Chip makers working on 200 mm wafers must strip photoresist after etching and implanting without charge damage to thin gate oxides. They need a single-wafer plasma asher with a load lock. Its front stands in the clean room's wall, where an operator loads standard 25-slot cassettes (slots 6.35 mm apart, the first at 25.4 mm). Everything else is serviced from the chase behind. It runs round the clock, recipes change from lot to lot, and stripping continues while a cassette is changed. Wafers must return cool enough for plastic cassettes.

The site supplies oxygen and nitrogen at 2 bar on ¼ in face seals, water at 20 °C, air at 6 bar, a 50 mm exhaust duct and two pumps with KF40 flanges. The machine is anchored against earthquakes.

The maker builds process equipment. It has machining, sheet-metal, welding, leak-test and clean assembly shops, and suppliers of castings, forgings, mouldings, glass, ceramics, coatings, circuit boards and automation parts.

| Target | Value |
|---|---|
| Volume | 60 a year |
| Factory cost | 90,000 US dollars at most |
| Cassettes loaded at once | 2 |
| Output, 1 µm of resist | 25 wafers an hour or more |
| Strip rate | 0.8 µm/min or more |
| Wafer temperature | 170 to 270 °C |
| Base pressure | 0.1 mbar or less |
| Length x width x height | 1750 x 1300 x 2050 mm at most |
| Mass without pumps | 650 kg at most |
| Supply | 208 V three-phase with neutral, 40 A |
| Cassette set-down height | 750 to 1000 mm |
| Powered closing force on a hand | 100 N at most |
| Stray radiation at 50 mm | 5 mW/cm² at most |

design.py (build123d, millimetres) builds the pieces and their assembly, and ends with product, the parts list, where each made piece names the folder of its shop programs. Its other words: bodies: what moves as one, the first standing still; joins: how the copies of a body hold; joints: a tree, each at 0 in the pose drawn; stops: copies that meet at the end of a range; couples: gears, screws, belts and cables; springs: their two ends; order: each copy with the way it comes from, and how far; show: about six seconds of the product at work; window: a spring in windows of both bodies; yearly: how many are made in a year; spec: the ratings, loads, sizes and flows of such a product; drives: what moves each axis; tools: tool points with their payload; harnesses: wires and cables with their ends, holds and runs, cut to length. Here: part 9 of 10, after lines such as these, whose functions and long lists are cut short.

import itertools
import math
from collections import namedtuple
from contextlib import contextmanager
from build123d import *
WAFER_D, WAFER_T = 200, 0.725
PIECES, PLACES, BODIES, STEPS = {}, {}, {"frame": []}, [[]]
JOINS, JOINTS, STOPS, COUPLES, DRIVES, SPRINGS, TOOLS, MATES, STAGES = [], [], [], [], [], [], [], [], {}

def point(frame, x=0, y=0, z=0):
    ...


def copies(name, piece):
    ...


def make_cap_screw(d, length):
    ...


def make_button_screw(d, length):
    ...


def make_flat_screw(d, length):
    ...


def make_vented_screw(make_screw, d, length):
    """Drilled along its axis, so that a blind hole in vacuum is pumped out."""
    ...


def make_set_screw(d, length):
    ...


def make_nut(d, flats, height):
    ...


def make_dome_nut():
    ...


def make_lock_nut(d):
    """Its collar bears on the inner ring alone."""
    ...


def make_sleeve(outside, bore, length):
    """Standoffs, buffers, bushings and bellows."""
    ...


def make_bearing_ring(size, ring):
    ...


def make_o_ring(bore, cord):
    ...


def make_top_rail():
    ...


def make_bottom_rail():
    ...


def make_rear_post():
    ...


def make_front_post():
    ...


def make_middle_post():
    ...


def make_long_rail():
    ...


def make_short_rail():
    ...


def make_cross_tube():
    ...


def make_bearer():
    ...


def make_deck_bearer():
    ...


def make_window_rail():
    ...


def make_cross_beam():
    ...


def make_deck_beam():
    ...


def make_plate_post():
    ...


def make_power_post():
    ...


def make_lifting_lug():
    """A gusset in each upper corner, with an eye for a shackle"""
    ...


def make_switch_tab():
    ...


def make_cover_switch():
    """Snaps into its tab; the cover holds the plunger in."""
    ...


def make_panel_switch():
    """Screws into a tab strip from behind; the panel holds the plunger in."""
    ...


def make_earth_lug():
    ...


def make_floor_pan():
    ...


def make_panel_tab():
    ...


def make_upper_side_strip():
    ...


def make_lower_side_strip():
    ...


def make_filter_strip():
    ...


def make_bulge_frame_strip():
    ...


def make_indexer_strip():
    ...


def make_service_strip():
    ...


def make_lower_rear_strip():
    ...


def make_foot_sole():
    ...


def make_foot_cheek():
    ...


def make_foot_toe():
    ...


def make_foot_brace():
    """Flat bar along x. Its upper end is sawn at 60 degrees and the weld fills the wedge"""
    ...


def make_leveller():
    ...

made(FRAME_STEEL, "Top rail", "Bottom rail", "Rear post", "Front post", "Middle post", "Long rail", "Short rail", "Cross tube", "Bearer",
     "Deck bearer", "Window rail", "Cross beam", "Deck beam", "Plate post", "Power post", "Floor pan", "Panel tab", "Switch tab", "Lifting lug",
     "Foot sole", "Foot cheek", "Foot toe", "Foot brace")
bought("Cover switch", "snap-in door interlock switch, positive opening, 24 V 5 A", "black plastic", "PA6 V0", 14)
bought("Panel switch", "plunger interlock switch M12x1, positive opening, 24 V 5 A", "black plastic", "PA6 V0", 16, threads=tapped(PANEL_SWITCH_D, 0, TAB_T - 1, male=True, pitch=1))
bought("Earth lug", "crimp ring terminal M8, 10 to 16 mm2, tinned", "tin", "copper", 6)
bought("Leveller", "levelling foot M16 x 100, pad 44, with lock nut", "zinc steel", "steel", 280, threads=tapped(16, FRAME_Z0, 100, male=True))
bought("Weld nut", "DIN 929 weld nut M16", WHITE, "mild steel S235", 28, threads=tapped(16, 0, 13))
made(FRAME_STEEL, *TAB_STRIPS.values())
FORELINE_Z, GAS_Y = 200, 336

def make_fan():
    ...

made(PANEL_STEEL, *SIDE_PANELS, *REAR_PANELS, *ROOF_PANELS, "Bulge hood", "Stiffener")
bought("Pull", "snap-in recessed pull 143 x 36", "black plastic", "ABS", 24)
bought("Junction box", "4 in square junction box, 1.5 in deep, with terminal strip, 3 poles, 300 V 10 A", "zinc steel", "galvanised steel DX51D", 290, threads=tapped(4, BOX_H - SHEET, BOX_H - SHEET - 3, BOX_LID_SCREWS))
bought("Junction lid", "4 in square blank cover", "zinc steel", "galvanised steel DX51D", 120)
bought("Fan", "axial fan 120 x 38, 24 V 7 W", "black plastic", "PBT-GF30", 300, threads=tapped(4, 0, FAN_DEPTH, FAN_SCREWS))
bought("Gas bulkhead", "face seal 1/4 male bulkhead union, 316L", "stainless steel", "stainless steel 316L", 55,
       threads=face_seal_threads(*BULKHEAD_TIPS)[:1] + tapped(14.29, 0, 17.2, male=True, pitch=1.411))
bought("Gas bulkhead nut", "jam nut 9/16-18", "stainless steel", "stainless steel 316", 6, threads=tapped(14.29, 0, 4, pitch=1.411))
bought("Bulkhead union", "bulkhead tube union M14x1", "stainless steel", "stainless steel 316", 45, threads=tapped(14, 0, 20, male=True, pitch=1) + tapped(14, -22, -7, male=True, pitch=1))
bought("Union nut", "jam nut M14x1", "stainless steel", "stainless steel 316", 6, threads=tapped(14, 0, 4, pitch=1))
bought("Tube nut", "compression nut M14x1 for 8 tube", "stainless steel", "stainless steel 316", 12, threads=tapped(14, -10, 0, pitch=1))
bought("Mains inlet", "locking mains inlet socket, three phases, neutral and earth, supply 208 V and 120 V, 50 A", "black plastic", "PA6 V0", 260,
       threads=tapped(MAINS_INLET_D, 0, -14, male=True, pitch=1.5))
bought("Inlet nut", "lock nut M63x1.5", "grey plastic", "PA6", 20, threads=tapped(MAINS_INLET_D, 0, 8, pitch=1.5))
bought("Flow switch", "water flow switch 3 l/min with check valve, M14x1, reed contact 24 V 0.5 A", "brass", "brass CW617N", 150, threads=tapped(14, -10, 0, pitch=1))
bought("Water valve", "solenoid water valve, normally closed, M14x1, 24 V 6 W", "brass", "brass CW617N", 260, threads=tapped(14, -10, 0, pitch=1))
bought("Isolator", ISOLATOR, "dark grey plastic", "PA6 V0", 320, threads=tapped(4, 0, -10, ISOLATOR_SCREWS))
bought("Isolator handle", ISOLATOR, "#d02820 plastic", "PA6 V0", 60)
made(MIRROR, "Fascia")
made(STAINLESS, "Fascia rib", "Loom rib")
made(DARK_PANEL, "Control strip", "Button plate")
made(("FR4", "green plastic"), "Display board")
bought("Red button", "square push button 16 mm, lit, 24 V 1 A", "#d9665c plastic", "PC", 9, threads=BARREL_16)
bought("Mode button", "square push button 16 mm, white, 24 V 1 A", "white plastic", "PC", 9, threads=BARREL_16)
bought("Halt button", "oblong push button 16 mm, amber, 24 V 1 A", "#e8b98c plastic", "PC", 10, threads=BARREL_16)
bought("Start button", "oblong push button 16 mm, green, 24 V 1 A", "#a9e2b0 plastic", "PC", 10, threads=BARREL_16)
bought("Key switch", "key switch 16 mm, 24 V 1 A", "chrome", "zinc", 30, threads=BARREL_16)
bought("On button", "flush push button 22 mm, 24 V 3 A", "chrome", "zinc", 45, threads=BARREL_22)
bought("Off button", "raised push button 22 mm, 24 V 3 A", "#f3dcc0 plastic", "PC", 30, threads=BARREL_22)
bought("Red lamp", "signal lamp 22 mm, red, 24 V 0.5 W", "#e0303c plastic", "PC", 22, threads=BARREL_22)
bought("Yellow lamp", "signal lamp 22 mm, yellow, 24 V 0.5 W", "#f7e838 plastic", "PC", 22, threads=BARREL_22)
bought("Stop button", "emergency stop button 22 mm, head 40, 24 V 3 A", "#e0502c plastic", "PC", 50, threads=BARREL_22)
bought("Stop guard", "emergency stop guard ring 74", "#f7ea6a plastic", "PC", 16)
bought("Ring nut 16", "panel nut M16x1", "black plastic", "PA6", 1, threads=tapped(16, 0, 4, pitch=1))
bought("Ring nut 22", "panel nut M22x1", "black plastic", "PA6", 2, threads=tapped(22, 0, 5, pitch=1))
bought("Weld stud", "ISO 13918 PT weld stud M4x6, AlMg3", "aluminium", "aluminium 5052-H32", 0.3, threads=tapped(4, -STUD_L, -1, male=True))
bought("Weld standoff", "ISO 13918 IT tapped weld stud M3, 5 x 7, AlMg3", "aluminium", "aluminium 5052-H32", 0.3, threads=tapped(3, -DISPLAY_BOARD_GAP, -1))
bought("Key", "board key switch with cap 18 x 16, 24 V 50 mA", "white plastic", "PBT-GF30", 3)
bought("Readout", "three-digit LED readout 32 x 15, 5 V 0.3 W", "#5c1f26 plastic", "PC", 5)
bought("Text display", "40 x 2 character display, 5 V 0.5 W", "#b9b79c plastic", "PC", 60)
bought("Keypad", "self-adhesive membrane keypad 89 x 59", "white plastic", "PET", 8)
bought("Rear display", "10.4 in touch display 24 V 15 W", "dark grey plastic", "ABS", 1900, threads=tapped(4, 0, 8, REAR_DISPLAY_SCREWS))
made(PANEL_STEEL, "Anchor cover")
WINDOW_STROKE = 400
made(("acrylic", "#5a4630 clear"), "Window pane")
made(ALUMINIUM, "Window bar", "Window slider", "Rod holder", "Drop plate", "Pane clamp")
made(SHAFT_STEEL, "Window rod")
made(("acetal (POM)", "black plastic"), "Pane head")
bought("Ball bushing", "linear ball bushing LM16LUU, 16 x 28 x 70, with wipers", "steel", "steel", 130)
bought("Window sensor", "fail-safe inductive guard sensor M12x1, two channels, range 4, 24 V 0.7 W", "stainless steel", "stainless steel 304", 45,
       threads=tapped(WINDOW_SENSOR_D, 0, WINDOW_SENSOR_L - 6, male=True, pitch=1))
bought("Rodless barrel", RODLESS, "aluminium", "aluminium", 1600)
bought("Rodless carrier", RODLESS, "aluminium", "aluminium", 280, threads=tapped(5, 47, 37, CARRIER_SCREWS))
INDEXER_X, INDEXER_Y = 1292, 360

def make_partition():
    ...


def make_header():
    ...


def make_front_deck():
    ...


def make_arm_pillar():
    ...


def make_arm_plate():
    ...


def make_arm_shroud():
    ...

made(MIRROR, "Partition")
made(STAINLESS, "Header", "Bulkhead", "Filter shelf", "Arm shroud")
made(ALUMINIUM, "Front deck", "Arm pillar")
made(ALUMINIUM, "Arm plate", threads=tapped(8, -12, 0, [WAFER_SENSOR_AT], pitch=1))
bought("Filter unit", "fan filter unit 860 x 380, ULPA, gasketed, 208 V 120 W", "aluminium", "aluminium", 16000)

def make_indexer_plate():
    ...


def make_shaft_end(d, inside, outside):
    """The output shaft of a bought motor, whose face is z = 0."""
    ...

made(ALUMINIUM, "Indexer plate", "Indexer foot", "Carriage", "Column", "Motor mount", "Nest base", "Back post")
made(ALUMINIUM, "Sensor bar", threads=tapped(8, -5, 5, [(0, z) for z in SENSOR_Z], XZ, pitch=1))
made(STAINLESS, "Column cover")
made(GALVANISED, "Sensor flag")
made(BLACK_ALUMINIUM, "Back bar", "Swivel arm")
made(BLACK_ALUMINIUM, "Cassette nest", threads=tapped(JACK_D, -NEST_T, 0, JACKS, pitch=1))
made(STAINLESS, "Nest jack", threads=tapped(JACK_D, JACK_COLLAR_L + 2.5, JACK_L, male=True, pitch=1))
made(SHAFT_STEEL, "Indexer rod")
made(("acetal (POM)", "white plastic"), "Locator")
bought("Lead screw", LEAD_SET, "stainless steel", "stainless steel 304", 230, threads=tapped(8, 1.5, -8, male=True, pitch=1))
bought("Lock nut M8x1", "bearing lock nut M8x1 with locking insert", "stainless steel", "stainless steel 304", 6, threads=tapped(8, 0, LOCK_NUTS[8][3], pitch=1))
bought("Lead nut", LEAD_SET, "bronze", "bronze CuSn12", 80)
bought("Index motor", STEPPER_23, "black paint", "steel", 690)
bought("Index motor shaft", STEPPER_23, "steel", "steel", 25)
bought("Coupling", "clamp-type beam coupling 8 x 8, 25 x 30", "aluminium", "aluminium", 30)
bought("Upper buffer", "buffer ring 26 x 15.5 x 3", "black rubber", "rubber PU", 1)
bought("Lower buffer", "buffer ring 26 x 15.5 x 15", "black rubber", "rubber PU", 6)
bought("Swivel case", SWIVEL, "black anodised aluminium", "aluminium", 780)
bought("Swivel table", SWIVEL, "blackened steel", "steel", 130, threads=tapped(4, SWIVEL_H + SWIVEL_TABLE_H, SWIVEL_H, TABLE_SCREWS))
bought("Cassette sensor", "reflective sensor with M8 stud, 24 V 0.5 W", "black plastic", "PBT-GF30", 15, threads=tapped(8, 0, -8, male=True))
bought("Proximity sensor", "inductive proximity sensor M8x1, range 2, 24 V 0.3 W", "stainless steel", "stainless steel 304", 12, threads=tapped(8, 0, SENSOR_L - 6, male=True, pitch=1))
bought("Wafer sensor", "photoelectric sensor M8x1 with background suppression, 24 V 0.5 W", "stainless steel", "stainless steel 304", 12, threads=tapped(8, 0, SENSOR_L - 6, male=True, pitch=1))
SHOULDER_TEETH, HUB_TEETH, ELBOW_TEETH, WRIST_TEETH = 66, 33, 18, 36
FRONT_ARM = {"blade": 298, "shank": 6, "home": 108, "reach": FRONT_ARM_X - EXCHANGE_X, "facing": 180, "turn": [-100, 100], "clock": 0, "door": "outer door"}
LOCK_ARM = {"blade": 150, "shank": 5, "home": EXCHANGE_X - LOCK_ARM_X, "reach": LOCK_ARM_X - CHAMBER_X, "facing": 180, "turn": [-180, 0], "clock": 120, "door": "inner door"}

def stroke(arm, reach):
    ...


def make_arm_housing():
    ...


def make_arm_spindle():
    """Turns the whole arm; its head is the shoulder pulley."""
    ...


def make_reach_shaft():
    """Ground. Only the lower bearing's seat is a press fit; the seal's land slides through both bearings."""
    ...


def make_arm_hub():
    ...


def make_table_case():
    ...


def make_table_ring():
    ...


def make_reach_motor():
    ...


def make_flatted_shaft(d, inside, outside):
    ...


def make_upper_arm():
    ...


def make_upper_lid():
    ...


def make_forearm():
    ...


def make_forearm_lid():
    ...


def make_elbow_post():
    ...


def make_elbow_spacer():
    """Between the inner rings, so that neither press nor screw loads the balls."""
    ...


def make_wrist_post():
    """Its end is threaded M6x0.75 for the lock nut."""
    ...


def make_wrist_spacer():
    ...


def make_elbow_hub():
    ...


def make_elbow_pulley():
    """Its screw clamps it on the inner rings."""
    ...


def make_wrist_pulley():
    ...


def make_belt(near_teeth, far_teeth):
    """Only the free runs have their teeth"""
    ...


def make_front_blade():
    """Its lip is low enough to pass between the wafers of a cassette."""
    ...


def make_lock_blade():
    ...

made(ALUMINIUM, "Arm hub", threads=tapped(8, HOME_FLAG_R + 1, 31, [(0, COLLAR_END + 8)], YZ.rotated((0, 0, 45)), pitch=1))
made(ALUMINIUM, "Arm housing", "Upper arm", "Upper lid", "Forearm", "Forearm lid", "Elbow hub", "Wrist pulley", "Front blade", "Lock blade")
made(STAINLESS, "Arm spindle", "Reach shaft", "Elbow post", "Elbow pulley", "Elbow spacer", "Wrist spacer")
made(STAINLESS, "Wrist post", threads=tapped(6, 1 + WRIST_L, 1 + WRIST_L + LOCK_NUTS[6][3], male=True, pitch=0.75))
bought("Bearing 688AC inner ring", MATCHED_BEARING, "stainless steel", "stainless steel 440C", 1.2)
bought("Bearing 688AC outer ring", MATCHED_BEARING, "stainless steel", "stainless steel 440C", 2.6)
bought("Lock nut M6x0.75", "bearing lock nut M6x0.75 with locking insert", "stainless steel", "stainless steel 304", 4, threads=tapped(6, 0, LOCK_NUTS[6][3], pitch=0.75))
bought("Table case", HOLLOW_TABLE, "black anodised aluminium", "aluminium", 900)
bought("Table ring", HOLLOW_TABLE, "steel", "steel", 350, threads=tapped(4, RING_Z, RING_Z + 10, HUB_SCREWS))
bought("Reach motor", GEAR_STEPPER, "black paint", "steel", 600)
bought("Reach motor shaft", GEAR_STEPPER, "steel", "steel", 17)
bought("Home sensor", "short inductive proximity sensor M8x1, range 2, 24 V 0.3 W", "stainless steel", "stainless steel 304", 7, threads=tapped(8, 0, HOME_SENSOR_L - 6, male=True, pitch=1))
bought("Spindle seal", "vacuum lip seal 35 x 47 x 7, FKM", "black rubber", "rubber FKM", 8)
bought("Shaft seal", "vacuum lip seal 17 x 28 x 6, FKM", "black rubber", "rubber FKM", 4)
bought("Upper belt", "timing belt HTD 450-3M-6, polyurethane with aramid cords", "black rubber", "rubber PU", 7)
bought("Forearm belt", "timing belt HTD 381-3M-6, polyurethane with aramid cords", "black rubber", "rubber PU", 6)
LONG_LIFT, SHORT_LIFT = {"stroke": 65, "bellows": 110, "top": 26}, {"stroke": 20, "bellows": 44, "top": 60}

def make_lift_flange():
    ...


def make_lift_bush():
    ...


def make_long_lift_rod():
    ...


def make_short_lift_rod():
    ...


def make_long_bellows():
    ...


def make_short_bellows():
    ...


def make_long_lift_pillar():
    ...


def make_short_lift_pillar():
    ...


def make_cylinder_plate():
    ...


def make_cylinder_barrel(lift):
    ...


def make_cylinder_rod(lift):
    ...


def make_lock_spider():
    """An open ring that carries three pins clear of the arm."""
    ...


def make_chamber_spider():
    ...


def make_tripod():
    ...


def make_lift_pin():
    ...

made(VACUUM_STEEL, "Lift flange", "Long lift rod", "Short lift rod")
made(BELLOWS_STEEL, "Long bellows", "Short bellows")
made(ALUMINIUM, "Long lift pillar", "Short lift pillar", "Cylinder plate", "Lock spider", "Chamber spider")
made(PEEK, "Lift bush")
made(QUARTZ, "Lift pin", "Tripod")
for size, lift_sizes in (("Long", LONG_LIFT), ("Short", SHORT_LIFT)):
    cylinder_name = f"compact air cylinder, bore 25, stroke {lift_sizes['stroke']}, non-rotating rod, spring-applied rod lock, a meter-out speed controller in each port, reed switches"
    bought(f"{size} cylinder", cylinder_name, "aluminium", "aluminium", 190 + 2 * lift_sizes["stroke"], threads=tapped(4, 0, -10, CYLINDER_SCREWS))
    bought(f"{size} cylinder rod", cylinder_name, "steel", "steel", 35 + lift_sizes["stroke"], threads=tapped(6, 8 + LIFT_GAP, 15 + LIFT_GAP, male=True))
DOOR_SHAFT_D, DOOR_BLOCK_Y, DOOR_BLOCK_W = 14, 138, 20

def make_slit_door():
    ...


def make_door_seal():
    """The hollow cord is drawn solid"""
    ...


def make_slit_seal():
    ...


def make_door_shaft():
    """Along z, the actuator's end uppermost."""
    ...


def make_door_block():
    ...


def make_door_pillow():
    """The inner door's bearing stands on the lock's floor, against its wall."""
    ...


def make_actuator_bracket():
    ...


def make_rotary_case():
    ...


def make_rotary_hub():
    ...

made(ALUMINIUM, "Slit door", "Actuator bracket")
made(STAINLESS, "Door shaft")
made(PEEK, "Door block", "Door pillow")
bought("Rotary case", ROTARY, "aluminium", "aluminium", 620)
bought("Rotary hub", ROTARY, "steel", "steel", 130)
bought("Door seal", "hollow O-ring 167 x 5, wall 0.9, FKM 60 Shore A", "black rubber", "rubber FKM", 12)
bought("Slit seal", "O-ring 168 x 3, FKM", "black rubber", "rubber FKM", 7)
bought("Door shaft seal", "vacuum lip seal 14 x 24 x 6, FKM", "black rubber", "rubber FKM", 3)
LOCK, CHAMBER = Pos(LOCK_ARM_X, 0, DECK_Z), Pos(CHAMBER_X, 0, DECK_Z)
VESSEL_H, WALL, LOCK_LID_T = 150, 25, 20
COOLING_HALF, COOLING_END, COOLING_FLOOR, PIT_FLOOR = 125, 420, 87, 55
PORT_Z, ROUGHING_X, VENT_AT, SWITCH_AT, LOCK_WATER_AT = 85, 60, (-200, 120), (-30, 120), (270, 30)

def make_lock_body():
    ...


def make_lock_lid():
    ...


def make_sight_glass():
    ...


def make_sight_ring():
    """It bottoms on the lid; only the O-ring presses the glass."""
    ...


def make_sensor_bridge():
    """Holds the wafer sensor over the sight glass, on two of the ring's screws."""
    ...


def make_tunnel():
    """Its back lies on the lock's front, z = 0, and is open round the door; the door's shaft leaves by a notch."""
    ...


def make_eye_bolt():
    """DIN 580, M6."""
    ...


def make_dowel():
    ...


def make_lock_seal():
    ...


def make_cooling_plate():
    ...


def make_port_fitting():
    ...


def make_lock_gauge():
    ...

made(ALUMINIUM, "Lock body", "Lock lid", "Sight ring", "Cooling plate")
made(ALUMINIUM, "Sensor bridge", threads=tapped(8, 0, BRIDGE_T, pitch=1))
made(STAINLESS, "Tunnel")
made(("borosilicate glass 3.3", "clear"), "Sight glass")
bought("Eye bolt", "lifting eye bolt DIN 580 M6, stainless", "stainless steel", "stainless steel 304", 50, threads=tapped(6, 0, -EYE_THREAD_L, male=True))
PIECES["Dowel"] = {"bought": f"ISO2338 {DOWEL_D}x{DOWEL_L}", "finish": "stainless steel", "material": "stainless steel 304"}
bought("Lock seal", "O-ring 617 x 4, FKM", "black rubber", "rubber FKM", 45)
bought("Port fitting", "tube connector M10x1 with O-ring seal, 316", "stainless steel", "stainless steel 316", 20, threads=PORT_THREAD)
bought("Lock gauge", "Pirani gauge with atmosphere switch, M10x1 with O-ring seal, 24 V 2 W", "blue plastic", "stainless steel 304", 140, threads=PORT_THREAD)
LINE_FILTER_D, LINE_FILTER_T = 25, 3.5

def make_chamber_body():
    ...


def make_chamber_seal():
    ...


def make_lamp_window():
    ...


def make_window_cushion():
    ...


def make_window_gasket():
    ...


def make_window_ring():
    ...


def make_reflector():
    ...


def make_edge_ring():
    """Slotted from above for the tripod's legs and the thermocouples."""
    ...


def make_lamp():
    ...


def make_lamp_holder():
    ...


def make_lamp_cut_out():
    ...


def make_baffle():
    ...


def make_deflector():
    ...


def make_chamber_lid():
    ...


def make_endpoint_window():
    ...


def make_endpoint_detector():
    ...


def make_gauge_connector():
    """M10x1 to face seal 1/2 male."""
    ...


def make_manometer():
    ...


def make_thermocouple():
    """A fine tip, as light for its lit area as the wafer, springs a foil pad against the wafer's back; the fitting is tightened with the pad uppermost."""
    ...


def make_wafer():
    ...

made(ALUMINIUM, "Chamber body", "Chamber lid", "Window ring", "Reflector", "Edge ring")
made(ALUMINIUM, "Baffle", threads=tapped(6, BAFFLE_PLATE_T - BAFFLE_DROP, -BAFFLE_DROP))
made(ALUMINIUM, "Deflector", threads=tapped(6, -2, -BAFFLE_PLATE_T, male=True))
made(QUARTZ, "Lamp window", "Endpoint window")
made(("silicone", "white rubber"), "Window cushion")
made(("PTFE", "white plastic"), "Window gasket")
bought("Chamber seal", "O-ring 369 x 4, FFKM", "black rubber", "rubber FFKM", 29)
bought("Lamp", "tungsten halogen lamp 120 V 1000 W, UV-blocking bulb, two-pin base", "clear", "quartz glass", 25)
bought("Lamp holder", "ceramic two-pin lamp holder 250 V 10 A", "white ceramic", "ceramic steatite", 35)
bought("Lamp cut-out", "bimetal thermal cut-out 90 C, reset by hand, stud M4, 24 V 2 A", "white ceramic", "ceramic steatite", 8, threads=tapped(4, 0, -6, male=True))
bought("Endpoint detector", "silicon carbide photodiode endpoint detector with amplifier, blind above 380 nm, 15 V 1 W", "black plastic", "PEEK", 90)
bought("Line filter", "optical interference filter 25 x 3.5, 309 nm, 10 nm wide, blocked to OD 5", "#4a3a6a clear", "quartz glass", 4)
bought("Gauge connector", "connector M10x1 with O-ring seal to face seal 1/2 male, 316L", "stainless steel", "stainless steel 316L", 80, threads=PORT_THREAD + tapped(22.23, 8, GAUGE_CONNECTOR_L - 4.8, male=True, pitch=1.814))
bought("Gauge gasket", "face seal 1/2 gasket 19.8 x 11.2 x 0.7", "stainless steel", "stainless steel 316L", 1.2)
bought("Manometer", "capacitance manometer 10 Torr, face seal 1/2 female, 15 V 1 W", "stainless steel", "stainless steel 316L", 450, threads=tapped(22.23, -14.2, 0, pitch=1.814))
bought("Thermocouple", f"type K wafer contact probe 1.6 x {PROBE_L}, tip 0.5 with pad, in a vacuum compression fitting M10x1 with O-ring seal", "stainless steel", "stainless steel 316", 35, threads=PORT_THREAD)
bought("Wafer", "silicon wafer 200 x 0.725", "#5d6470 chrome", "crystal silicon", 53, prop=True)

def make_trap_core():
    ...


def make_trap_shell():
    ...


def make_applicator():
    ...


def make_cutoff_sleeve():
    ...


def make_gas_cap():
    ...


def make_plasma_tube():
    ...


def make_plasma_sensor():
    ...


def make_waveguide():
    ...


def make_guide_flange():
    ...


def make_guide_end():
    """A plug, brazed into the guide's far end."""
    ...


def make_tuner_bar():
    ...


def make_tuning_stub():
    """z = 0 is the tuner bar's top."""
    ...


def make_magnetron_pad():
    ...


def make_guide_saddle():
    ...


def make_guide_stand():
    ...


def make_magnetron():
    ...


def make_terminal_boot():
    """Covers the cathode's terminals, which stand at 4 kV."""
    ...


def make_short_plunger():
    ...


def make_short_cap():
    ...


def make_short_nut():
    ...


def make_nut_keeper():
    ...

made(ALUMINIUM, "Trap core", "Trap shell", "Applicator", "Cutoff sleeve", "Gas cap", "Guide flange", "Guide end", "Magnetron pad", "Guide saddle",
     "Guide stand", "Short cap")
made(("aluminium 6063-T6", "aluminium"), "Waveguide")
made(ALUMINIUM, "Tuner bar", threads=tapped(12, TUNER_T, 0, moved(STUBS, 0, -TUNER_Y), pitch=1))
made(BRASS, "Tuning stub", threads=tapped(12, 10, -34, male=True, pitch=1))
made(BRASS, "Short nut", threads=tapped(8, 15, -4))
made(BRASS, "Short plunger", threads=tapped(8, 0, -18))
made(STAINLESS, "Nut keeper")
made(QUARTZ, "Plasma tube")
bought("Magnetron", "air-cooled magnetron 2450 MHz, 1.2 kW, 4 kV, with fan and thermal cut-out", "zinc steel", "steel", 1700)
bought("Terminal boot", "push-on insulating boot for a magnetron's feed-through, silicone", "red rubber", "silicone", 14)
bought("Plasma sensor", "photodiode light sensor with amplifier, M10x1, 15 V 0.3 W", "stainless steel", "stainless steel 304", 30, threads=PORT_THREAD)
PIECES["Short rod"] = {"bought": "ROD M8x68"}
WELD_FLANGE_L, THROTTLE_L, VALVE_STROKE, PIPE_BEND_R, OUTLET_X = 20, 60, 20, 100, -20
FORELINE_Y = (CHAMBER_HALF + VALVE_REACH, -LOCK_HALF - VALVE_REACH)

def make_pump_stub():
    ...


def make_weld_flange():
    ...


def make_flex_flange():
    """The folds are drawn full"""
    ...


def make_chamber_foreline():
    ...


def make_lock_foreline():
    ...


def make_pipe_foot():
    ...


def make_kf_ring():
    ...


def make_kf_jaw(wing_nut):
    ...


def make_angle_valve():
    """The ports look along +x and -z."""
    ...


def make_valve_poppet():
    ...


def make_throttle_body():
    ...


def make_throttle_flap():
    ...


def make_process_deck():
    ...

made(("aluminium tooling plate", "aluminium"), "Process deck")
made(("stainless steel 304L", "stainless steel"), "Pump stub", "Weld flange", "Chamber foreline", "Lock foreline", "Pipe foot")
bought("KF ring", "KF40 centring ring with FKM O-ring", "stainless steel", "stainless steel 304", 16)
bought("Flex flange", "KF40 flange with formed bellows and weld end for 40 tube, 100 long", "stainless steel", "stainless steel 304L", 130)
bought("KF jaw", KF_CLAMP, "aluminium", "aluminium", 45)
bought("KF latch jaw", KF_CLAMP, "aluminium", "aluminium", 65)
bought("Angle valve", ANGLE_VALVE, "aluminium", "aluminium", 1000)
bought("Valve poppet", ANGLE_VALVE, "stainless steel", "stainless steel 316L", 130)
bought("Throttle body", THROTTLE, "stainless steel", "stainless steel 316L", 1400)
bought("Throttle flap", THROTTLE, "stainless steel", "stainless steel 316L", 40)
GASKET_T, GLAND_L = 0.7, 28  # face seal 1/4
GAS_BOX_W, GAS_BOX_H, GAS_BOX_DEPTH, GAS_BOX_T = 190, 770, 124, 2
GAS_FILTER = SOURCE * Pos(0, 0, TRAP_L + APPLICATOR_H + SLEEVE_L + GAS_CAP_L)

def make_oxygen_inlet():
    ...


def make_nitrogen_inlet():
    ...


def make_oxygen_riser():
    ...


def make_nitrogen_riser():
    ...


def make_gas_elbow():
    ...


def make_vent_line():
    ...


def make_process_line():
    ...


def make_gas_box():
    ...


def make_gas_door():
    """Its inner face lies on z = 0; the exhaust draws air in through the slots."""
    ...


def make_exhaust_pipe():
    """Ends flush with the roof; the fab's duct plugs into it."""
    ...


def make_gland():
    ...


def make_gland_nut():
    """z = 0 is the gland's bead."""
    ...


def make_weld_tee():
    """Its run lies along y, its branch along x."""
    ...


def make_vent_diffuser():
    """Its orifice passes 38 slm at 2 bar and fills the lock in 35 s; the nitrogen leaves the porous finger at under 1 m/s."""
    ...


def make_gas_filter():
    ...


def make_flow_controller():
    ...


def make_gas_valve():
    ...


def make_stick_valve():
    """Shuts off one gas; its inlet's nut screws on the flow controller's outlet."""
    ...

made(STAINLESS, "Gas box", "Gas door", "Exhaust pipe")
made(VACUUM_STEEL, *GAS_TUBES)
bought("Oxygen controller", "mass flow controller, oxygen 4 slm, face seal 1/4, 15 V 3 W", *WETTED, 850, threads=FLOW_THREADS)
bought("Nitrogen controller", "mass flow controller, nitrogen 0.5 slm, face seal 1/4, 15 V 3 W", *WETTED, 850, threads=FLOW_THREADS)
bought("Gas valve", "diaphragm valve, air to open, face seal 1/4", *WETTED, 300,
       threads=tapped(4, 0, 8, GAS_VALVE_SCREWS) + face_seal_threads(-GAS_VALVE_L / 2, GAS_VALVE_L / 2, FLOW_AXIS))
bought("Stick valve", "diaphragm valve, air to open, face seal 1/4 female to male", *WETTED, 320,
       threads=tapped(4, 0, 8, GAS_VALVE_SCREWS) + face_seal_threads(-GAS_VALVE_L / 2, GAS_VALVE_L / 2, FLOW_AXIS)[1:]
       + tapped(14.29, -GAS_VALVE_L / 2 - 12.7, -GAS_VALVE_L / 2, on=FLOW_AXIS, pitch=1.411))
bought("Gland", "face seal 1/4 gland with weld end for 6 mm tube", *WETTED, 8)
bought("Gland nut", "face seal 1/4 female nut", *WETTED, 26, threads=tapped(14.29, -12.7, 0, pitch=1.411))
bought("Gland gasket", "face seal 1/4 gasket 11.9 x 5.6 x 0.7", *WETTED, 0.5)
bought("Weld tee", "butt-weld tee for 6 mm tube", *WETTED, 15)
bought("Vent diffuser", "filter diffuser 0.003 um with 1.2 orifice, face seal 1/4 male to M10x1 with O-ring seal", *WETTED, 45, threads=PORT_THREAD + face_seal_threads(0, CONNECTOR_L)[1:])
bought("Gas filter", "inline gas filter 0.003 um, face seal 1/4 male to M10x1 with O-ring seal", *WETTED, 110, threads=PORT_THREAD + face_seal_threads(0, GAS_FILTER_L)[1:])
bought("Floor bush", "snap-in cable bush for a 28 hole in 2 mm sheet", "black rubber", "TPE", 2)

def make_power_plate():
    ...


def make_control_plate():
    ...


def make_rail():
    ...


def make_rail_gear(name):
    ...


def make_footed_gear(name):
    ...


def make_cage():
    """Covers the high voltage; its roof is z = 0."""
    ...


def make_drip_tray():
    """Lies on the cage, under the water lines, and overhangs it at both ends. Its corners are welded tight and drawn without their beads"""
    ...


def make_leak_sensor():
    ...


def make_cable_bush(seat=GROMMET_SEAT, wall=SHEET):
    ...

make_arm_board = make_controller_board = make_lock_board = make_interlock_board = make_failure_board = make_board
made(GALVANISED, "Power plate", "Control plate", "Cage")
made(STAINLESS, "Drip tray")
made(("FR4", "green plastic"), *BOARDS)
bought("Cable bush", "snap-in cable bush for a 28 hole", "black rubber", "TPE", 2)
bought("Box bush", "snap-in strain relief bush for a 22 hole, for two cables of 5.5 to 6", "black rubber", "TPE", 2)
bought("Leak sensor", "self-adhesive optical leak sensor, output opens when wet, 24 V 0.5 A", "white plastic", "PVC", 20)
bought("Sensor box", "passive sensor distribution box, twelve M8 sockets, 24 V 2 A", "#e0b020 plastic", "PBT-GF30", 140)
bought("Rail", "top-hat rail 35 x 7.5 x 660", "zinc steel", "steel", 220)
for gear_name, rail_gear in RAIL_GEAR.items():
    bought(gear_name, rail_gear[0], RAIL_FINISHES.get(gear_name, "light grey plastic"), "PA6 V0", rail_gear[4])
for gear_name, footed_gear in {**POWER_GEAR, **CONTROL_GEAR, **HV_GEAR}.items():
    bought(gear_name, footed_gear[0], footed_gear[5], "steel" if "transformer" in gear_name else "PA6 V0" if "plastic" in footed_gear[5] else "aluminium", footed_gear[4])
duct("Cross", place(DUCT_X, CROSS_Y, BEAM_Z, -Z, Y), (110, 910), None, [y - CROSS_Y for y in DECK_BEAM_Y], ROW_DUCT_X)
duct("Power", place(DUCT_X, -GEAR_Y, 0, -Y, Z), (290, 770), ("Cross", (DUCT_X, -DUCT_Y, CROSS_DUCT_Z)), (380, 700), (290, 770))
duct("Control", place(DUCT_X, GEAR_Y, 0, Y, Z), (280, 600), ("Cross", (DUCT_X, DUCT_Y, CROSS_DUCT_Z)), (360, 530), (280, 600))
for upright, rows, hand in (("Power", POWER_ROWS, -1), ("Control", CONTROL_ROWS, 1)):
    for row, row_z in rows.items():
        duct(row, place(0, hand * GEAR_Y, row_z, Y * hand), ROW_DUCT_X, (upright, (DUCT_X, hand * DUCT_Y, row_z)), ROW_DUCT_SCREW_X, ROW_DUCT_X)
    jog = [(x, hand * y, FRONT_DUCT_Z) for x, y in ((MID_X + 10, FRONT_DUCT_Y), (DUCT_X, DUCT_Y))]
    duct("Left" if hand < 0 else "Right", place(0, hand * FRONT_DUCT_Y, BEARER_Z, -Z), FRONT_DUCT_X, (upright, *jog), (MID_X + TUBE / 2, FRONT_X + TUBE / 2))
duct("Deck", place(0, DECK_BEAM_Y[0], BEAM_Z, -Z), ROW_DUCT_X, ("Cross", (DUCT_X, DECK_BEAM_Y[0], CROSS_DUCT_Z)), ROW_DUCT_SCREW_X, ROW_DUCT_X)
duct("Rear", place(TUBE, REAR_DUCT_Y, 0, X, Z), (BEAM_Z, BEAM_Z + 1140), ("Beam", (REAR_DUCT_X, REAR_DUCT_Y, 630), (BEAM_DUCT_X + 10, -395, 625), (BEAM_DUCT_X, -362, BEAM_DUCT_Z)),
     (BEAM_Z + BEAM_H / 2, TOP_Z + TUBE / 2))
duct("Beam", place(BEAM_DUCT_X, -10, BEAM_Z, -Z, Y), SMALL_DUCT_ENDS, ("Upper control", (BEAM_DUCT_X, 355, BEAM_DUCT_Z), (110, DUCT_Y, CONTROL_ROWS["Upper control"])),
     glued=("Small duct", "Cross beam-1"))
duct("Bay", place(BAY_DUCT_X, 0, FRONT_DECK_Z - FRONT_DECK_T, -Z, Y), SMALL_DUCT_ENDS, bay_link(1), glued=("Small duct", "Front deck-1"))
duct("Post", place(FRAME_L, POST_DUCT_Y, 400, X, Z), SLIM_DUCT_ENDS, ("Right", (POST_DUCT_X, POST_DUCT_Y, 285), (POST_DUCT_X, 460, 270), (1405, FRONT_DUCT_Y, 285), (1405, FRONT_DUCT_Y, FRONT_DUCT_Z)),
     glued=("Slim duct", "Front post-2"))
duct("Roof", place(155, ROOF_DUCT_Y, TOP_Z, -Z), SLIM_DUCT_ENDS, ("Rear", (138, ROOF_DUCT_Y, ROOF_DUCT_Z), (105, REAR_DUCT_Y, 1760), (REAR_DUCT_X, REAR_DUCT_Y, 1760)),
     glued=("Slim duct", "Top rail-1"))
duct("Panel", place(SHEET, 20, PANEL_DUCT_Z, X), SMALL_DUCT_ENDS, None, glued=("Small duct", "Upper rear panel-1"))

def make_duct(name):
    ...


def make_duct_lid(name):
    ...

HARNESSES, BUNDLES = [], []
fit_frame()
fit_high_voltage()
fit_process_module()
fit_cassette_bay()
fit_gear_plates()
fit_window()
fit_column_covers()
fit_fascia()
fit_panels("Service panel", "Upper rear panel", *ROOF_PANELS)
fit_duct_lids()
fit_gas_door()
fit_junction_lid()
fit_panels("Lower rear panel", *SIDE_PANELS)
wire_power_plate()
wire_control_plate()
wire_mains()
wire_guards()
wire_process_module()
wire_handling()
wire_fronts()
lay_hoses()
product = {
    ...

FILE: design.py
    "pieces": PIECES,
    "bodies": BODIES,
    "joins": JOINS,
    "joints": JOINTS,
    "stops": STOPS,
    "couples": COUPLES,
    "springs": SPRINGS,
    "drives": DRIVES,
    "tools": TOOLS,
    # 208 V three-phase, 120 V to neutral, 40 A, in 16 mm2: rear inlet, lockable isolator, mains terminals X1, main breaker Q1. The fullest phase carries 34 A.
    #   X1's earth bar bonds rear post, service panel, both transformers, both supplies, the filter unit and 0 V; a jumper bonds the process deck.
    #   The coat is masked under the earth lugs and the panel screws' heads, so each panel is earthed by its screws.
    #   Straight from Q1: control breaker Q6, 4 A, the two supplies; control breaker Q7, 0.6 A, roof box and filter unit.
    #   Through contactor K1, which the safety relay holds, and the interlock contactor K3: Q2 and Q3, 120 V 25 A each, a lamp relay and three lamps of the ring;
    #   Q4, 120 V 8 A, a lamp relay and the centre lamp; each lamp has a 12 A fuse in F2. Q5, 208 V 10 A, filament transformer (3.3 V 11 A) and, through K2 as well,
    #   plate transformer and doubler (4 kV 0.45 A); red leads to the magnetron, green-yellow return by way of the diode to the earthed core.
    # 24 V 20 A, main supply G1, through the fuses of F1: 4 A for a stepper drive, else 2 A. Straight: 1 logic controller, 2 pressure controller, 3 interlock board,
    #   4 controller board (with the other boards and the rear display), 5 water valve, 6 safety relay.
    #   Through the safety relay K4: 7 the coil of K1, 8 the process bay's guard relay K6, 9 valves of window, pumps and gases.
    #   Through K6: 10 the lock arm's stepper drive; 11 valves of lifts and inner door, window sensor and the cassette bay's guard relay K5.
    #   Through K5: 12 and 13 the stepper drives of indexers and front arm; 14 valves of swivels and outer door.
    # +-15 V 3 A, logic supply G2: through the controller board to flow controllers, detector and plasma sensor; through the pressure controller to the manometer.
    # Safety relay: both stop buttons in two channels, on and off buttons.
    # K5, cassette bay: window sensor, switches of both bulge and both indexer panels. The controller parks the front arm on its home sensors before it
    #   opens the window, and the indexers' screws lock themselves; lock and chamber work on.
    # K6, process bay: the interlock board's guard contact. It closes only if the mirror contacts show K2 and K3 open, and K3's coil
    #   hangs on it. The logic controller reads K2's second mirror contact after each wafer.
    # Interlock board: seven panel switches (sides, rear, roof), cage switch and air pressure switch hold its guard contact. With water flow switch, both
    #   thermal cut-outs, the failure board's contact and the vacuum contact they feed the coil of K3, which breaks lamps and high voltage whatever
    #   the lamp relays and K2 do, and the logic controller's outputs for K2 and the lamp relays. Fused outputs for the four fans.
    # Water valve: in series with both leak sensors; when it shuts, the flow switch drops K2 and K3.
    # Controller board: RS-485 to the arm, lock and display boards and the rear display; RS-232 to the logic controller; set points of the flow controllers.
    # Arm board: step and direction to the drives; left and right sensor box (indexer home and limit, cassette, swivel, window, front arm's turn and reach home).
    # Lock board: 23 solenoids; lock sensor box (doors, lifts, lock arm's turn and reach home). Failure board: lamp currents, detector, plasma sensor.
    # Display board: keys, readouts, keypad, buttons, signal lamps. Logic controller: both thermocouples, lock gauge, both wafer sensors. Pressure controller: manometer, throttle.
    # Air 6 bar, white. On closed-centre valves, which stop them where they are when the current fails: window (3 bar), swivels, doors, lifts;
    #   each has a meter-out speed controller in both ports.
    #   Shut by their springs: pump valves, soft start, gas valves. At line pressure: rod locks, tube cooling.
    # Water 4 l/min, blue: valve, lock, applicator, reflector, flow switch.
    "harnesses": HARNESSES,
    "order": STEPS[0],
    "show": [
        {"move": {"window": WINDOW_STROKE, "roughing valve": VALVE_STROKE}, "seconds": 0.9},
        {"move": {"window": 0, "isolation valve": VALVE_STROKE}, "seconds": 0.9},
        {"move": {"left swivel": 90, "inner door": 90, "chamber lift": SHORT_LIFT["stroke"]}, "seconds": 0.7},
        {"move": {"front turn": 90, "left indexer": 37, "right indexer": 190, "lock reach": stroke(LOCK_ARM, LOCK_ARM["reach"])}, "seconds": 0.9},
        {"move": {"front reach": stroke(FRONT_ARM, INDEXER_Y), "lock reach": 0}, "seconds": 0.8},
        {"move": {"front reach": 0, "inner door": 0, "chamber lift": 0, "throttle": 60, "roughing valve": 0}, "seconds": 0.7},
        {"move": {"front turn": 0, "lock turn": -180, "outer door": 90, "cooling lift": SHORT_LIFT["stroke"]}, "seconds": 0.9},
        {"move": {"front reach": stroke(FRONT_ARM, FRONT_ARM["reach"]), "right indexer": 0}, "seconds": 0.7},
        {"move": {"exchange lift": LONG_LIFT["stroke"]}, "seconds": 0.4},
        {"move": {"front reach": 0}, "seconds": 0.5},
        {"move": {"outer door": 0, "right swivel": -90}, "seconds": 0.6},
        {"move": {"window": WINDOW_STROKE}, "seconds": 0.9},
    ],
    "spec": {
        "grams": 560000,  # an estimate, dry, without pumps
        "volts": 208, "watts": 10000, "wafer": WAFER_D, "mbar": 0.05, "range_c": [150, 300], "meets": ["O2 plasma"],
        "vacuum": ["Lock body-1", "Lock lid-1", "Sight glass-1", "Chamber body-1", "Baffle-1", "Chamber lid-1", "Lamp window-1", "Plasma tube-1", "Gas cap-1"],
        "mates": MATES,
        "flows": [
            {"of": "oxygen", "bar": 1, "in": point(GAS_FILTER, z=18), "out": [OUTLET_X + 6, FORELINE_Y[0], FORELINE_Z],
             "open": {"isolation valve": VALVE_STROKE}, "shut": {"isolation valve": 0}, "bore": 2.5},
            {"of": "water", "bar": 4, "in": point(LOCK, COOLING_HALF + WALL + 18, *LOCK_WATER_AT), "out": point(LOCK, -COOLING_HALF - WALL - 18, *LOCK_WATER_AT), "bore": 5},
        ],
    },
}

if __name__ == "__main__":
    assembly = Compound(children=[
        *copies("Floor pan", make_floor_pan()),  # Floor pan
        *copies("Weld nut", make_nut(16, 24, 13)),  # Weld nut
        *copies("Bottom rail", make_bottom_rail()),  # Bottom rail
        *copies("Rear post", make_rear_post()),  # Rear post
        *copies("Front post", make_front_post()),  # Front post
        *copies("Middle post", make_middle_post()),  # Middle post
        *copies("Top rail", make_top_rail()),  # Top rail
        *copies("Long rail", make_long_rail()),  # Long rail
        *copies("Short rail", make_short_rail()),  # Short rail
        *copies("Panel tab", make_panel_tab()),  # Panel tab
        *copies("Upper side strip", make_upper_side_strip()),  # Upper side strip
        *copies("Lower side strip", make_lower_side_strip()),  # Lower side strip
        *copies("Filter strip", make_filter_strip()),  # Filter strip
        *copies("Bulge frame strip", make_bulge_frame_strip()),  # Bulge frame strip
        *copies("Indexer strip", make_indexer_strip()),  # Indexer strip
        *copies("Service strip", make_service_strip()),  # Service strip
        *copies("Lower rear strip", make_lower_rear_strip()),  # Lower rear strip
        *copies("Foot cheek", make_foot_cheek()),  # Foot cheek
        *copies("Foot toe", make_foot_toe()),  # Foot toe
        *copies("Foot brace", make_foot_brace()),  # Foot brace
        *copies("Foot sole", make_foot_sole()),  # Foot sole
        *copies("Cross tube", make_cross_tube()),  # Cross tube
        *copies("Bearer", make_bearer()),  # Bearer
        *copies("Deck bearer", make_deck_bearer()),  # Deck bearer
        *copies("Cross beam", make_cross_beam()),  # Cross beam
        *copies("Window rail", make_window_rail()),  # Window rail
        *copies("Plate post", make_plate_post()),  # Plate post
        *copies("Power post", make_power_post()),  # Power post
        *copies("Lifting lug", make_lifting_lug()),  # Lifting lug
        *copies("Switch tab", make_switch_tab()),  # Switch tab
        *copies("Cover switch", make_cover_switch()),  # Cover switch
        *copies("Panel switch", make_panel_switch()),  # Panel switch
        *copies("Earth lug", make_earth_lug()),  # Earth lug
        *copies("Deck beam", make_deck_beam()),  # Deck beam
        *copies("Leveller", make_leveller()),  # Leveller
        *copies("Dome nut M8", make_dome_nut()),  # Dome nut M8
        *copies("Plate transformer", make_footed_gear("Plate transformer")),  # Plate transformer
        *copies("Filament transformer", make_footed_gear("Filament transformer")),  # Filament transformer
        *copies("Doubler", make_footed_gear("Doubler")),  # Doubler
        *copies("Button screw M5x10", make_button_screw(5, 10)),  # Button screw M5x10
        *copies("Cage", make_cage()),  # Cage
        *copies("Drip tray", make_drip_tray()),  # Drip tray
        *copies("Leak sensor", make_leak_sensor()),  # Leak sensor
        *copies("Fan", make_fan()),  # Fan
        *copies("Button screw M4x12", make_button_screw(4, 12)),  # Button screw M4x12
        *copies("Cable bush", make_cable_bush()),  # Cable bush
        *copies("Power plate", make_power_plate()),  # Power plate
        *copies("Rail", make_rail()),  # Rail
        *copies("Button screw M4x8", make_button_screw(4, 8)),  # Button screw M4x8
        *copies("Mains terminals", make_rail_gear("Mains terminals")),  # Mains terminals
        *copies("Main breaker", make_rail_gear("Main breaker")),  # Main breaker
        *copies("Contactor", make_rail_gear("Contactor")),  # Contactor
        *copies("Branch breaker", make_rail_gear("Branch breaker")),  # Branch breaker
        *copies("Lamp breaker", make_rail_gear("Lamp breaker")),  # Lamp breaker
        *copies("Control breaker", make_rail_gear("Control breaker")),  # Control breaker
        *copies("Safety relay", make_rail_gear("Safety relay")),  # Safety relay
        *copies("Guard relay", make_rail_gear("Guard relay")),  # Guard relay
        *copies("Fuse block", make_rail_gear("Fuse block")),  # Fuse block
        *copies("Main supply", make_rail_gear("Main supply")),  # Main supply
        *copies("Logic supply", make_rail_gear("Logic supply")),  # Logic supply
        *copies("Logic controller", make_rail_gear("Logic controller")),  # Logic controller
        *copies("Signal terminals", make_rail_gear("Signal terminals")),  # Signal terminals
        *copies("Lamp relay", make_footed_gear("Lamp relay")),  # Lamp relay
        *copies("Lamp fuses", make_footed_gear("Lamp fuses")),  # Lamp fuses
        *copies("Pressure controller", make_footed_gear("Pressure controller")),  # Pressure controller
        *copies("Control plate", make_control_plate()),  # Control plate
        *copies("Standoff M3x10", make_sleeve(4.2, 3, 10)),  # Standoff M3x10
        *copies("Arm board", make_arm_board()),  # Arm board
        *copies("Controller board", make_controller_board()),  # Controller board
        *copies("Lock board", make_lock_board()),  # Lock board
        *copies("Interlock board", make_interlock_board()),  # Interlock board
        *copies("Failure board", make_failure_board()),  # Failure board
        *copies("Button screw M3x6", make_button_screw(3, 6)),  # Button screw M3x6
        *copies("Stepper drive", make_footed_gear("Stepper drive")),  # Stepper drive
        *copies("Air manifold", make_footed_gear("Air manifold")),  # Air manifold
        *copies("Cross duct", make_duct("Cross")),  # Cross duct
        *copies("Power duct", make_duct("Power")),  # Power duct
        *copies("Power duct lid", make_duct_lid("Power")),  # Power duct lid
        *copies("Control duct", make_duct("Control")),  # Control duct
        *copies("Control duct lid", make_duct_lid("Control")),  # Control duct lid
        *copies("Upper power duct", make_duct("Upper power")),  # Upper power duct
        *copies("Row duct lid", make_duct_lid("Deck")),  # Row duct lid
        *copies("Middle power duct", make_duct("Middle power")),  # Middle power duct
        *copies("Lower power duct", make_duct("Lower power")),  # Lower power duct
        *copies("Upper control duct", make_duct("Upper control")),  # Upper control duct
        *copies("Lower control duct", make_duct("Lower control")),  # Lower control duct
        *copies("Deck duct", make_duct("Deck")),  # Deck duct
        *copies("Left duct", make_duct("Left")),  # Left duct
        *copies("Right duct", make_duct("Right")),  # Right duct
        *copies("Rear duct", make_duct("Rear")),  # Rear duct
        *copies("Small duct", make_duct("Beam")),  # Small duct
        *copies("Slim duct", make_duct("Post")),  # Slim duct
        *copies("Oxygen controller", make_flow_controller()),  # Oxygen controller
        *copies("Nitrogen controller", make_flow_controller()),  # Nitrogen controller
        *copies("Gas valve", make_gas_valve()),  # Gas valve
        *copies("Stick valve", make_stick_valve()),  # Stick valve
        *copies("Gas box", make_gas_box()),  # Gas box
        *copies("Gas door", make_gas_door()),  # Gas door
        *copies("Exhaust pipe", make_exhaust_pipe()),  # Exhaust pipe
        *copies("Floor bush", make_cable_bush(wall=GAS_BOX_T)),  # Floor bush
        *copies("Gland", make_gland()),  # Gland
        *copies("Gland nut", make_gland_nut()),  # Gland nut
        *copies("Gland gasket", make_sleeve(11.9, 5.6, GASKET_T)),  # Gland gasket
        *copies("Weld tee", make_weld_tee()),  # Weld tee
        *copies("Vent diffuser", make_vent_diffuser()),  # Vent diffuser
        *copies("Gas filter", make_gas_filter()),  # Gas filter
        *copies("Oxygen inlet", make_oxygen_inlet()),  # Oxygen inlet
        *copies("Nitrogen inlet", make_nitrogen_inlet()),  # Nitrogen inlet
        *copies("Oxygen riser", make_oxygen_riser()),  # Oxygen riser
        *copies("Nitrogen riser", make_nitrogen_riser()),  # Nitrogen riser
        *copies("Gas elbow", make_gas_elbow()),  # Gas elbow
        *copies("Vent line", make_vent_line()),  # Vent line
        *copies("Process line", make_process_line()),  # Process line
        *copies("Chamber foreline", make_chamber_foreline()),  # Chamber foreline
        *copies("Weld flange", make_weld_flange()),  # Weld flange
        *copies("Flex flange", make_flex_flange()),  # Flex flange
        *copies("Pipe foot", make_pipe_foot()),  # Pipe foot
        *copies("KF ring", make_kf_ring()),  # KF ring
        *copies("Lock foreline", make_lock_foreline()),  # Lock foreline
        *copies("Process deck", make_process_deck()),  # Process deck
        *copies("Cap screw M8x12", make_cap_screw(8, 12)),  # Cap screw M8x12

        *copies("Lock body", make_lock_body()),  # Lock body
        *copies("Dowel", make_dowel()),  # Dowel
        *copies("Door block", make_door_block()),  # Door block
        *copies("Door pillow", make_door_pillow()),  # Door pillow
        *copies("Vented cap screw M5x45", make_vented_screw(make_cap_screw, 5, 45)),  # Vented cap screw M5x45
        *copies("Cap screw M5x35", make_cap_screw(5, 35)),  # Cap screw M5x35
        *copies("Door shaft", make_door_shaft()),  # Door shaft
        *copies("Slit door", make_slit_door()),  # Slit door
        *copies("Door seal", make_door_seal()),  # Door seal
        *copies("Button screw M4x14", make_button_screw(4, 14)),  # Button screw M4x14
        *copies("Door shaft seal", make_sleeve(24, DOOR_SHAFT_D - 0.05, 6)),  # Door shaft seal
        *copies("Actuator bracket", make_actuator_bracket()),  # Actuator bracket
        *copies("Cap screw M6x22", make_cap_screw(6, 22)),  # Cap screw M6x22
        *copies("Rotary case", make_rotary_case()),  # Rotary case
        *copies("Rotary hub", make_rotary_hub()),  # Rotary hub
        *copies("Cap screw M5x65", make_cap_screw(5, 65)),  # Cap screw M5x65
        *copies("Lift flange", make_lift_flange()),  # Lift flange
        *copies("Long bellows", make_long_bellows()),  # Long bellows
        *copies("Long lift rod", make_long_lift_rod()),  # Long lift rod
        *copies("Lift bush", make_lift_bush()),  # Lift bush
        *copies("Long lift pillar", make_long_lift_pillar()),  # Long lift pillar
        *copies("Flat screw M5x20", make_flat_screw(5, 20)),  # Flat screw M5x20
        *copies("Cylinder plate", make_cylinder_plate()),  # Cylinder plate
        *copies("Long cylinder", make_cylinder_barrel(LONG_LIFT)),  # Long cylinder
        *copies("Long cylinder rod", make_cylinder_rod(LONG_LIFT)),  # Long cylinder rod
        *copies("Flat screw M4x16", make_flat_screw(4, 16)),  # Flat screw M4x16
        *copies("Cap screw M5x16", make_cap_screw(5, 16)),  # Cap screw M5x16
        *copies("O-ring 30x3", make_o_ring(30, 3)),  # O-ring 30x3
        *copies("Cap screw M5x20", make_cap_screw(5, 20)),  # Cap screw M5x20
        *copies("Lock spider", make_lock_spider()),  # Lock spider
        *copies("Vented flat screw M4x12", make_vented_screw(make_flat_screw, 4, 12)),  # Vented flat screw M4x12
        *copies("Lift pin", make_lift_pin()),  # Lift pin
        *copies("Short bellows", make_short_bellows()),  # Short bellows
        *copies("Short lift rod", make_short_lift_rod()),  # Short lift rod
        *copies("Short lift pillar", make_short_lift_pillar()),  # Short lift pillar
        *copies("Short cylinder", make_cylinder_barrel(SHORT_LIFT)),  # Short cylinder
        *copies("Short cylinder rod", make_cylinder_rod(SHORT_LIFT)),  # Short cylinder rod
        *copies("Cooling plate", make_cooling_plate()),  # Cooling plate
        *copies("Vented flat screw M4x20", make_vented_screw(make_flat_screw, 4, 20)),  # Vented flat screw M4x20
        *copies("Arm housing", make_arm_housing()),  # Arm housing
        *copies("Spindle seal", make_sleeve(47, 35, 7)),  # Spindle seal
        *copies("Bearing 6007 inner ring", make_bearing_ring("6007", "inner")),  # Bearing 6007 inner ring
        *copies("Bearing 6007 outer ring", make_bearing_ring("6007", "outer")),  # Bearing 6007 outer ring
        *copies("Arm spindle", make_arm_spindle()),  # Arm spindle
        *copies("Bearing 6803 inner ring", make_bearing_ring("6803", "inner")),  # Bearing 6803 inner ring
        *copies("Bearing 6803 outer ring", make_bearing_ring("6803", "outer")),  # Bearing 6803 outer ring
        *copies("Shaft seal", make_sleeve(28, 17, 6)),  # Shaft seal
        *copies("Reach shaft", make_reach_shaft()),  # Reach shaft
        *copies("Table case", make_table_case()),  # Table case
        *copies("Table ring", make_table_ring()),  # Table ring
        *copies("Arm hub", make_arm_hub()),  # Arm hub
        *copies("Reach motor", make_reach_motor()),  # Reach motor
        *copies("Reach motor shaft", make_flatted_shaft(8, 25, 20)),  # Reach motor shaft
        *copies("Cap screw M4x50", make_cap_screw(4, 50)),  # Cap screw M4x50
        *copies("Set screw M5x12", make_set_screw(5, 12)),  # Set screw M5x12
        *copies("Set screw M4x12", make_set_screw(4, 12)),  # Set screw M4x12
        *copies("O-ring 80x3", make_o_ring(80, 3)),  # O-ring 80x3
        *copies("Upper arm", make_upper_arm()),  # Upper arm
        *copies("Elbow post", make_elbow_post()),  # Elbow post
        *copies("Flat screw M4x10", make_flat_screw(4, 10)),  # Flat screw M4x10
        *copies("Vented flat screw M4x10", make_vented_screw(make_flat_screw, 4, 10)),  # Vented flat screw M4x10
        *copies("Elbow hub", make_elbow_hub()),  # Elbow hub
        *copies("Upper belt", make_belt(SHOULDER_TEETH, HUB_TEETH)),  # Upper belt
        *copies("Upper lid", make_upper_lid()),  # Upper lid
        *copies("Flat screw M3x10", make_flat_screw(3, 10)),  # Flat screw M3x10
        *copies("Flat screw M3x12", make_flat_screw(3, 12)),  # Flat screw M3x12
        *copies("Vented flat screw M3x10", make_vented_screw(make_flat_screw, 3, 10)),  # Vented flat screw M3x10
        *copies("Forearm", make_forearm()),  # Forearm
        *copies("Wrist post", make_wrist_post()),  # Wrist post
        *copies("Wrist pulley", make_wrist_pulley()),  # Wrist pulley
        *copies("Bearing 688AC inner ring", make_bearing_ring("688AC", "inner")),  # Bearing 688AC inner ring
        *copies("Bearing 688AC outer ring", make_bearing_ring("688AC", "outer")),  # Bearing 688AC outer ring
        *copies("Wrist spacer", make_wrist_spacer()),  # Wrist spacer
        *copies("Lock nut M6x0.75", make_lock_nut(6)),  # Lock nut M6x0.75
        *copies("Elbow pulley", make_elbow_pulley()),  # Elbow pulley
        *copies("Elbow spacer", make_elbow_spacer()),  # Elbow spacer
        *copies("Forearm belt", make_belt(ELBOW_TEETH, WRIST_TEETH)),  # Forearm belt
        *copies("Forearm lid", make_forearm_lid()),  # Forearm lid
        *copies("Lock blade", make_lock_blade()),  # Lock blade
        *copies("Lock lid", make_lock_lid()),  # Lock lid
        *copies("Lock seal", make_lock_seal()),  # Lock seal
        *copies("O-ring 85x3", make_o_ring(85, 3)),  # O-ring 85x3
        *copies("Sight glass", make_sight_glass()),  # Sight glass
        *copies("Sight ring", make_sight_ring()),  # Sight ring
        *copies("Sensor bridge", make_sensor_bridge()),  # Sensor bridge
        *copies("Cap screw M5x25", make_cap_screw(5, 25)),  # Cap screw M5x25
        *copies("Tunnel", make_tunnel()),  # Tunnel
        *copies("Eye bolt", make_eye_bolt()),  # Eye bolt
        *copies("Cap screw M6x30", make_cap_screw(6, 30)),  # Cap screw M6x30
        *copies("Port fitting", make_port_fitting()),  # Port fitting
        *copies("Lock gauge", make_lock_gauge()),  # Lock gauge
        *copies("Chamber body", make_chamber_body()),  # Chamber body
        *copies("O-ring 220x4", make_o_ring(220, 4)),  # O-ring 220x4
        *copies("Lamp window", make_lamp_window()),  # Lamp window
        *copies("Edge ring", make_edge_ring()),  # Edge ring
        *copies("Window cushion", make_window_cushion()),  # Window cushion
        *copies("Window gasket", make_window_gasket()),  # Window gasket
        *copies("Gauge gasket", make_sleeve(19.8, 11.2, GASKET_T)),  # Gauge gasket
        *copies("Window ring", make_window_ring()),  # Window ring
        *copies("Reflector", make_reflector()),  # Reflector
        *copies("Lamp holder", make_lamp_holder()),  # Lamp holder
        *copies("Button screw M3x12", make_button_screw(3, 12)),  # Button screw M3x12
        *copies("Lamp", make_lamp()),  # Lamp
        *copies("Lamp cut-out", make_lamp_cut_out()),  # Lamp cut-out
        *copies("Cap screw M5x70", make_cap_screw(5, 70)),  # Cap screw M5x70
        *copies("Chamber spider", make_chamber_spider()),  # Chamber spider
        *copies("Tripod", make_tripod()),  # Tripod
        *copies("Wafer", make_wafer()),  # Wafer
        *copies("Chamber seal", make_chamber_seal()),  # Chamber seal
        *copies("Baffle", make_baffle()),  # Baffle
        *copies("Deflector", make_deflector()),  # Deflector
        *copies("Chamber lid", make_chamber_lid()),  # Chamber lid
        *copies("Cap screw M8x60", make_cap_screw(8, 60)),  # Cap screw M8x60
        *copies("O-ring 22x2", make_o_ring(22, 2)),  # O-ring 22x2
        *copies("Endpoint window", make_endpoint_window()),  # Endpoint window
        *copies("Endpoint detector", make_endpoint_detector()),  # Endpoint detector
        *copies("Line filter", make_sleeve(LINE_FILTER_D, 0, LINE_FILTER_T)),  # Line filter
        *copies("Slit seal", make_slit_seal()),  # Slit seal
        *copies("Cap screw M8x35", make_cap_screw(8, 35)),  # Cap screw M8x35
        *copies("Gauge connector", make_gauge_connector()),  # Gauge connector
        *copies("Manometer", make_manometer()),  # Manometer
        *copies("Thermocouple", make_thermocouple()),  # Thermocouple
        *copies("Pump stub", make_pump_stub()),  # Pump stub
        *copies("O-ring 45x3", make_o_ring(45, 3)),  # O-ring 45x3
        *copies("Angle valve", make_angle_valve()),  # Angle valve
        *copies("Valve poppet", make_valve_poppet()),  # Valve poppet
        *copies("KF jaw", make_kf_jaw(False)),  # KF jaw
        *copies("KF latch jaw", make_kf_jaw(True)),  # KF latch jaw
        *copies("Throttle body", make_throttle_body()),  # Throttle body
        *copies("Throttle flap", make_throttle_flap()),  # Throttle flap
        *copies("Cap screw M8x25", make_cap_screw(8, 25)),  # Cap screw M8x25
        *copies("Guide stand", make_guide_stand()),  # Guide stand
        *copies("Cap screw M6x25", make_cap_screw(6, 25)),  # Cap screw M6x25
        *copies("Plasma tube", make_plasma_tube()),  # Plasma tube
        *copies("Plasma sensor", make_plasma_sensor()),  # Plasma sensor
        *copies("O-ring 29.5x3", make_o_ring(29.5, 3)),  # O-ring 29.5x3
        *copies("Trap core", make_trap_core()),  # Trap core
        *copies("Trap shell", make_trap_shell()),  # Trap shell
        *copies("Cap screw M6x60", make_cap_screw(6, 60)),  # Cap screw M6x60
        *copies("Applicator", make_applicator()),  # Applicator
        *copies("Cutoff sleeve", make_cutoff_sleeve()),  # Cutoff sleeve
        *copies("Cap screw M6x100", make_cap_screw(6, 100)),  # Cap screw M6x100
        *copies("Gas cap", make_gas_cap()),  # Gas cap
        *copies("Cap screw M4x40", make_cap_screw(4, 40)),  # Cap screw M4x40
        *copies("Short plunger", make_short_plunger()),  # Short plunger
        *copies("Short rod", make_shaft_end(8, 68, 0)),  # Short rod
        *copies("Short cap", make_short_cap()),  # Short cap
        *copies("Short nut", make_short_nut()),  # Short nut
        *copies("Nut keeper", make_nut_keeper()),  # Nut keeper
        *copies("Waveguide", make_waveguide()),  # Waveguide
        *copies("Guide flange", make_guide_flange()),  # Guide flange
        *copies("Guide end", make_guide_end()),  # Guide end
        *copies("Tuner bar", make_tuner_bar()),  # Tuner bar
        *copies("Magnetron pad", make_magnetron_pad()),  # Magnetron pad
        *copies("Guide saddle", make_guide_saddle()),  # Guide saddle
        *copies("Cap screw M6x20", make_cap_screw(6, 20)),  # Cap screw M6x20
        *copies("Tuning stub", make_tuning_stub()),  # Tuning stub
        *copies("Thin nut M12x1", make_nut(12, 18, 6)),  # Thin nut M12x1
        *copies("Magnetron", make_magnetron()),  # Magnetron
        *copies("Terminal boot", make_terminal_boot()),  # Terminal boot
        *copies("Front deck", make_front_deck()),  # Front deck
        *copies("Arm pillar", make_arm_pillar()),  # Arm pillar
        *copies("Arm plate", make_arm_plate()),  # Arm plate
        *copies("Arm shroud", make_arm_shroud()),  # Arm shroud
        *copies("Partition", make_partition()),  # Partition
        *copies("Header", make_header()),  # Header
        *copies("Front blade", make_front_blade()),  # Front blade
        *copies("Indexer plate", make_indexer_plate()),  # Indexer plate
        *copies("Bearing 608 inner ring", make_bearing_ring("608", "inner")),  # Bearing 608 inner ring
        *copies("Bearing 608 outer ring", make_bearing_ring("608", "outer")),  # Bearing 608 outer ring
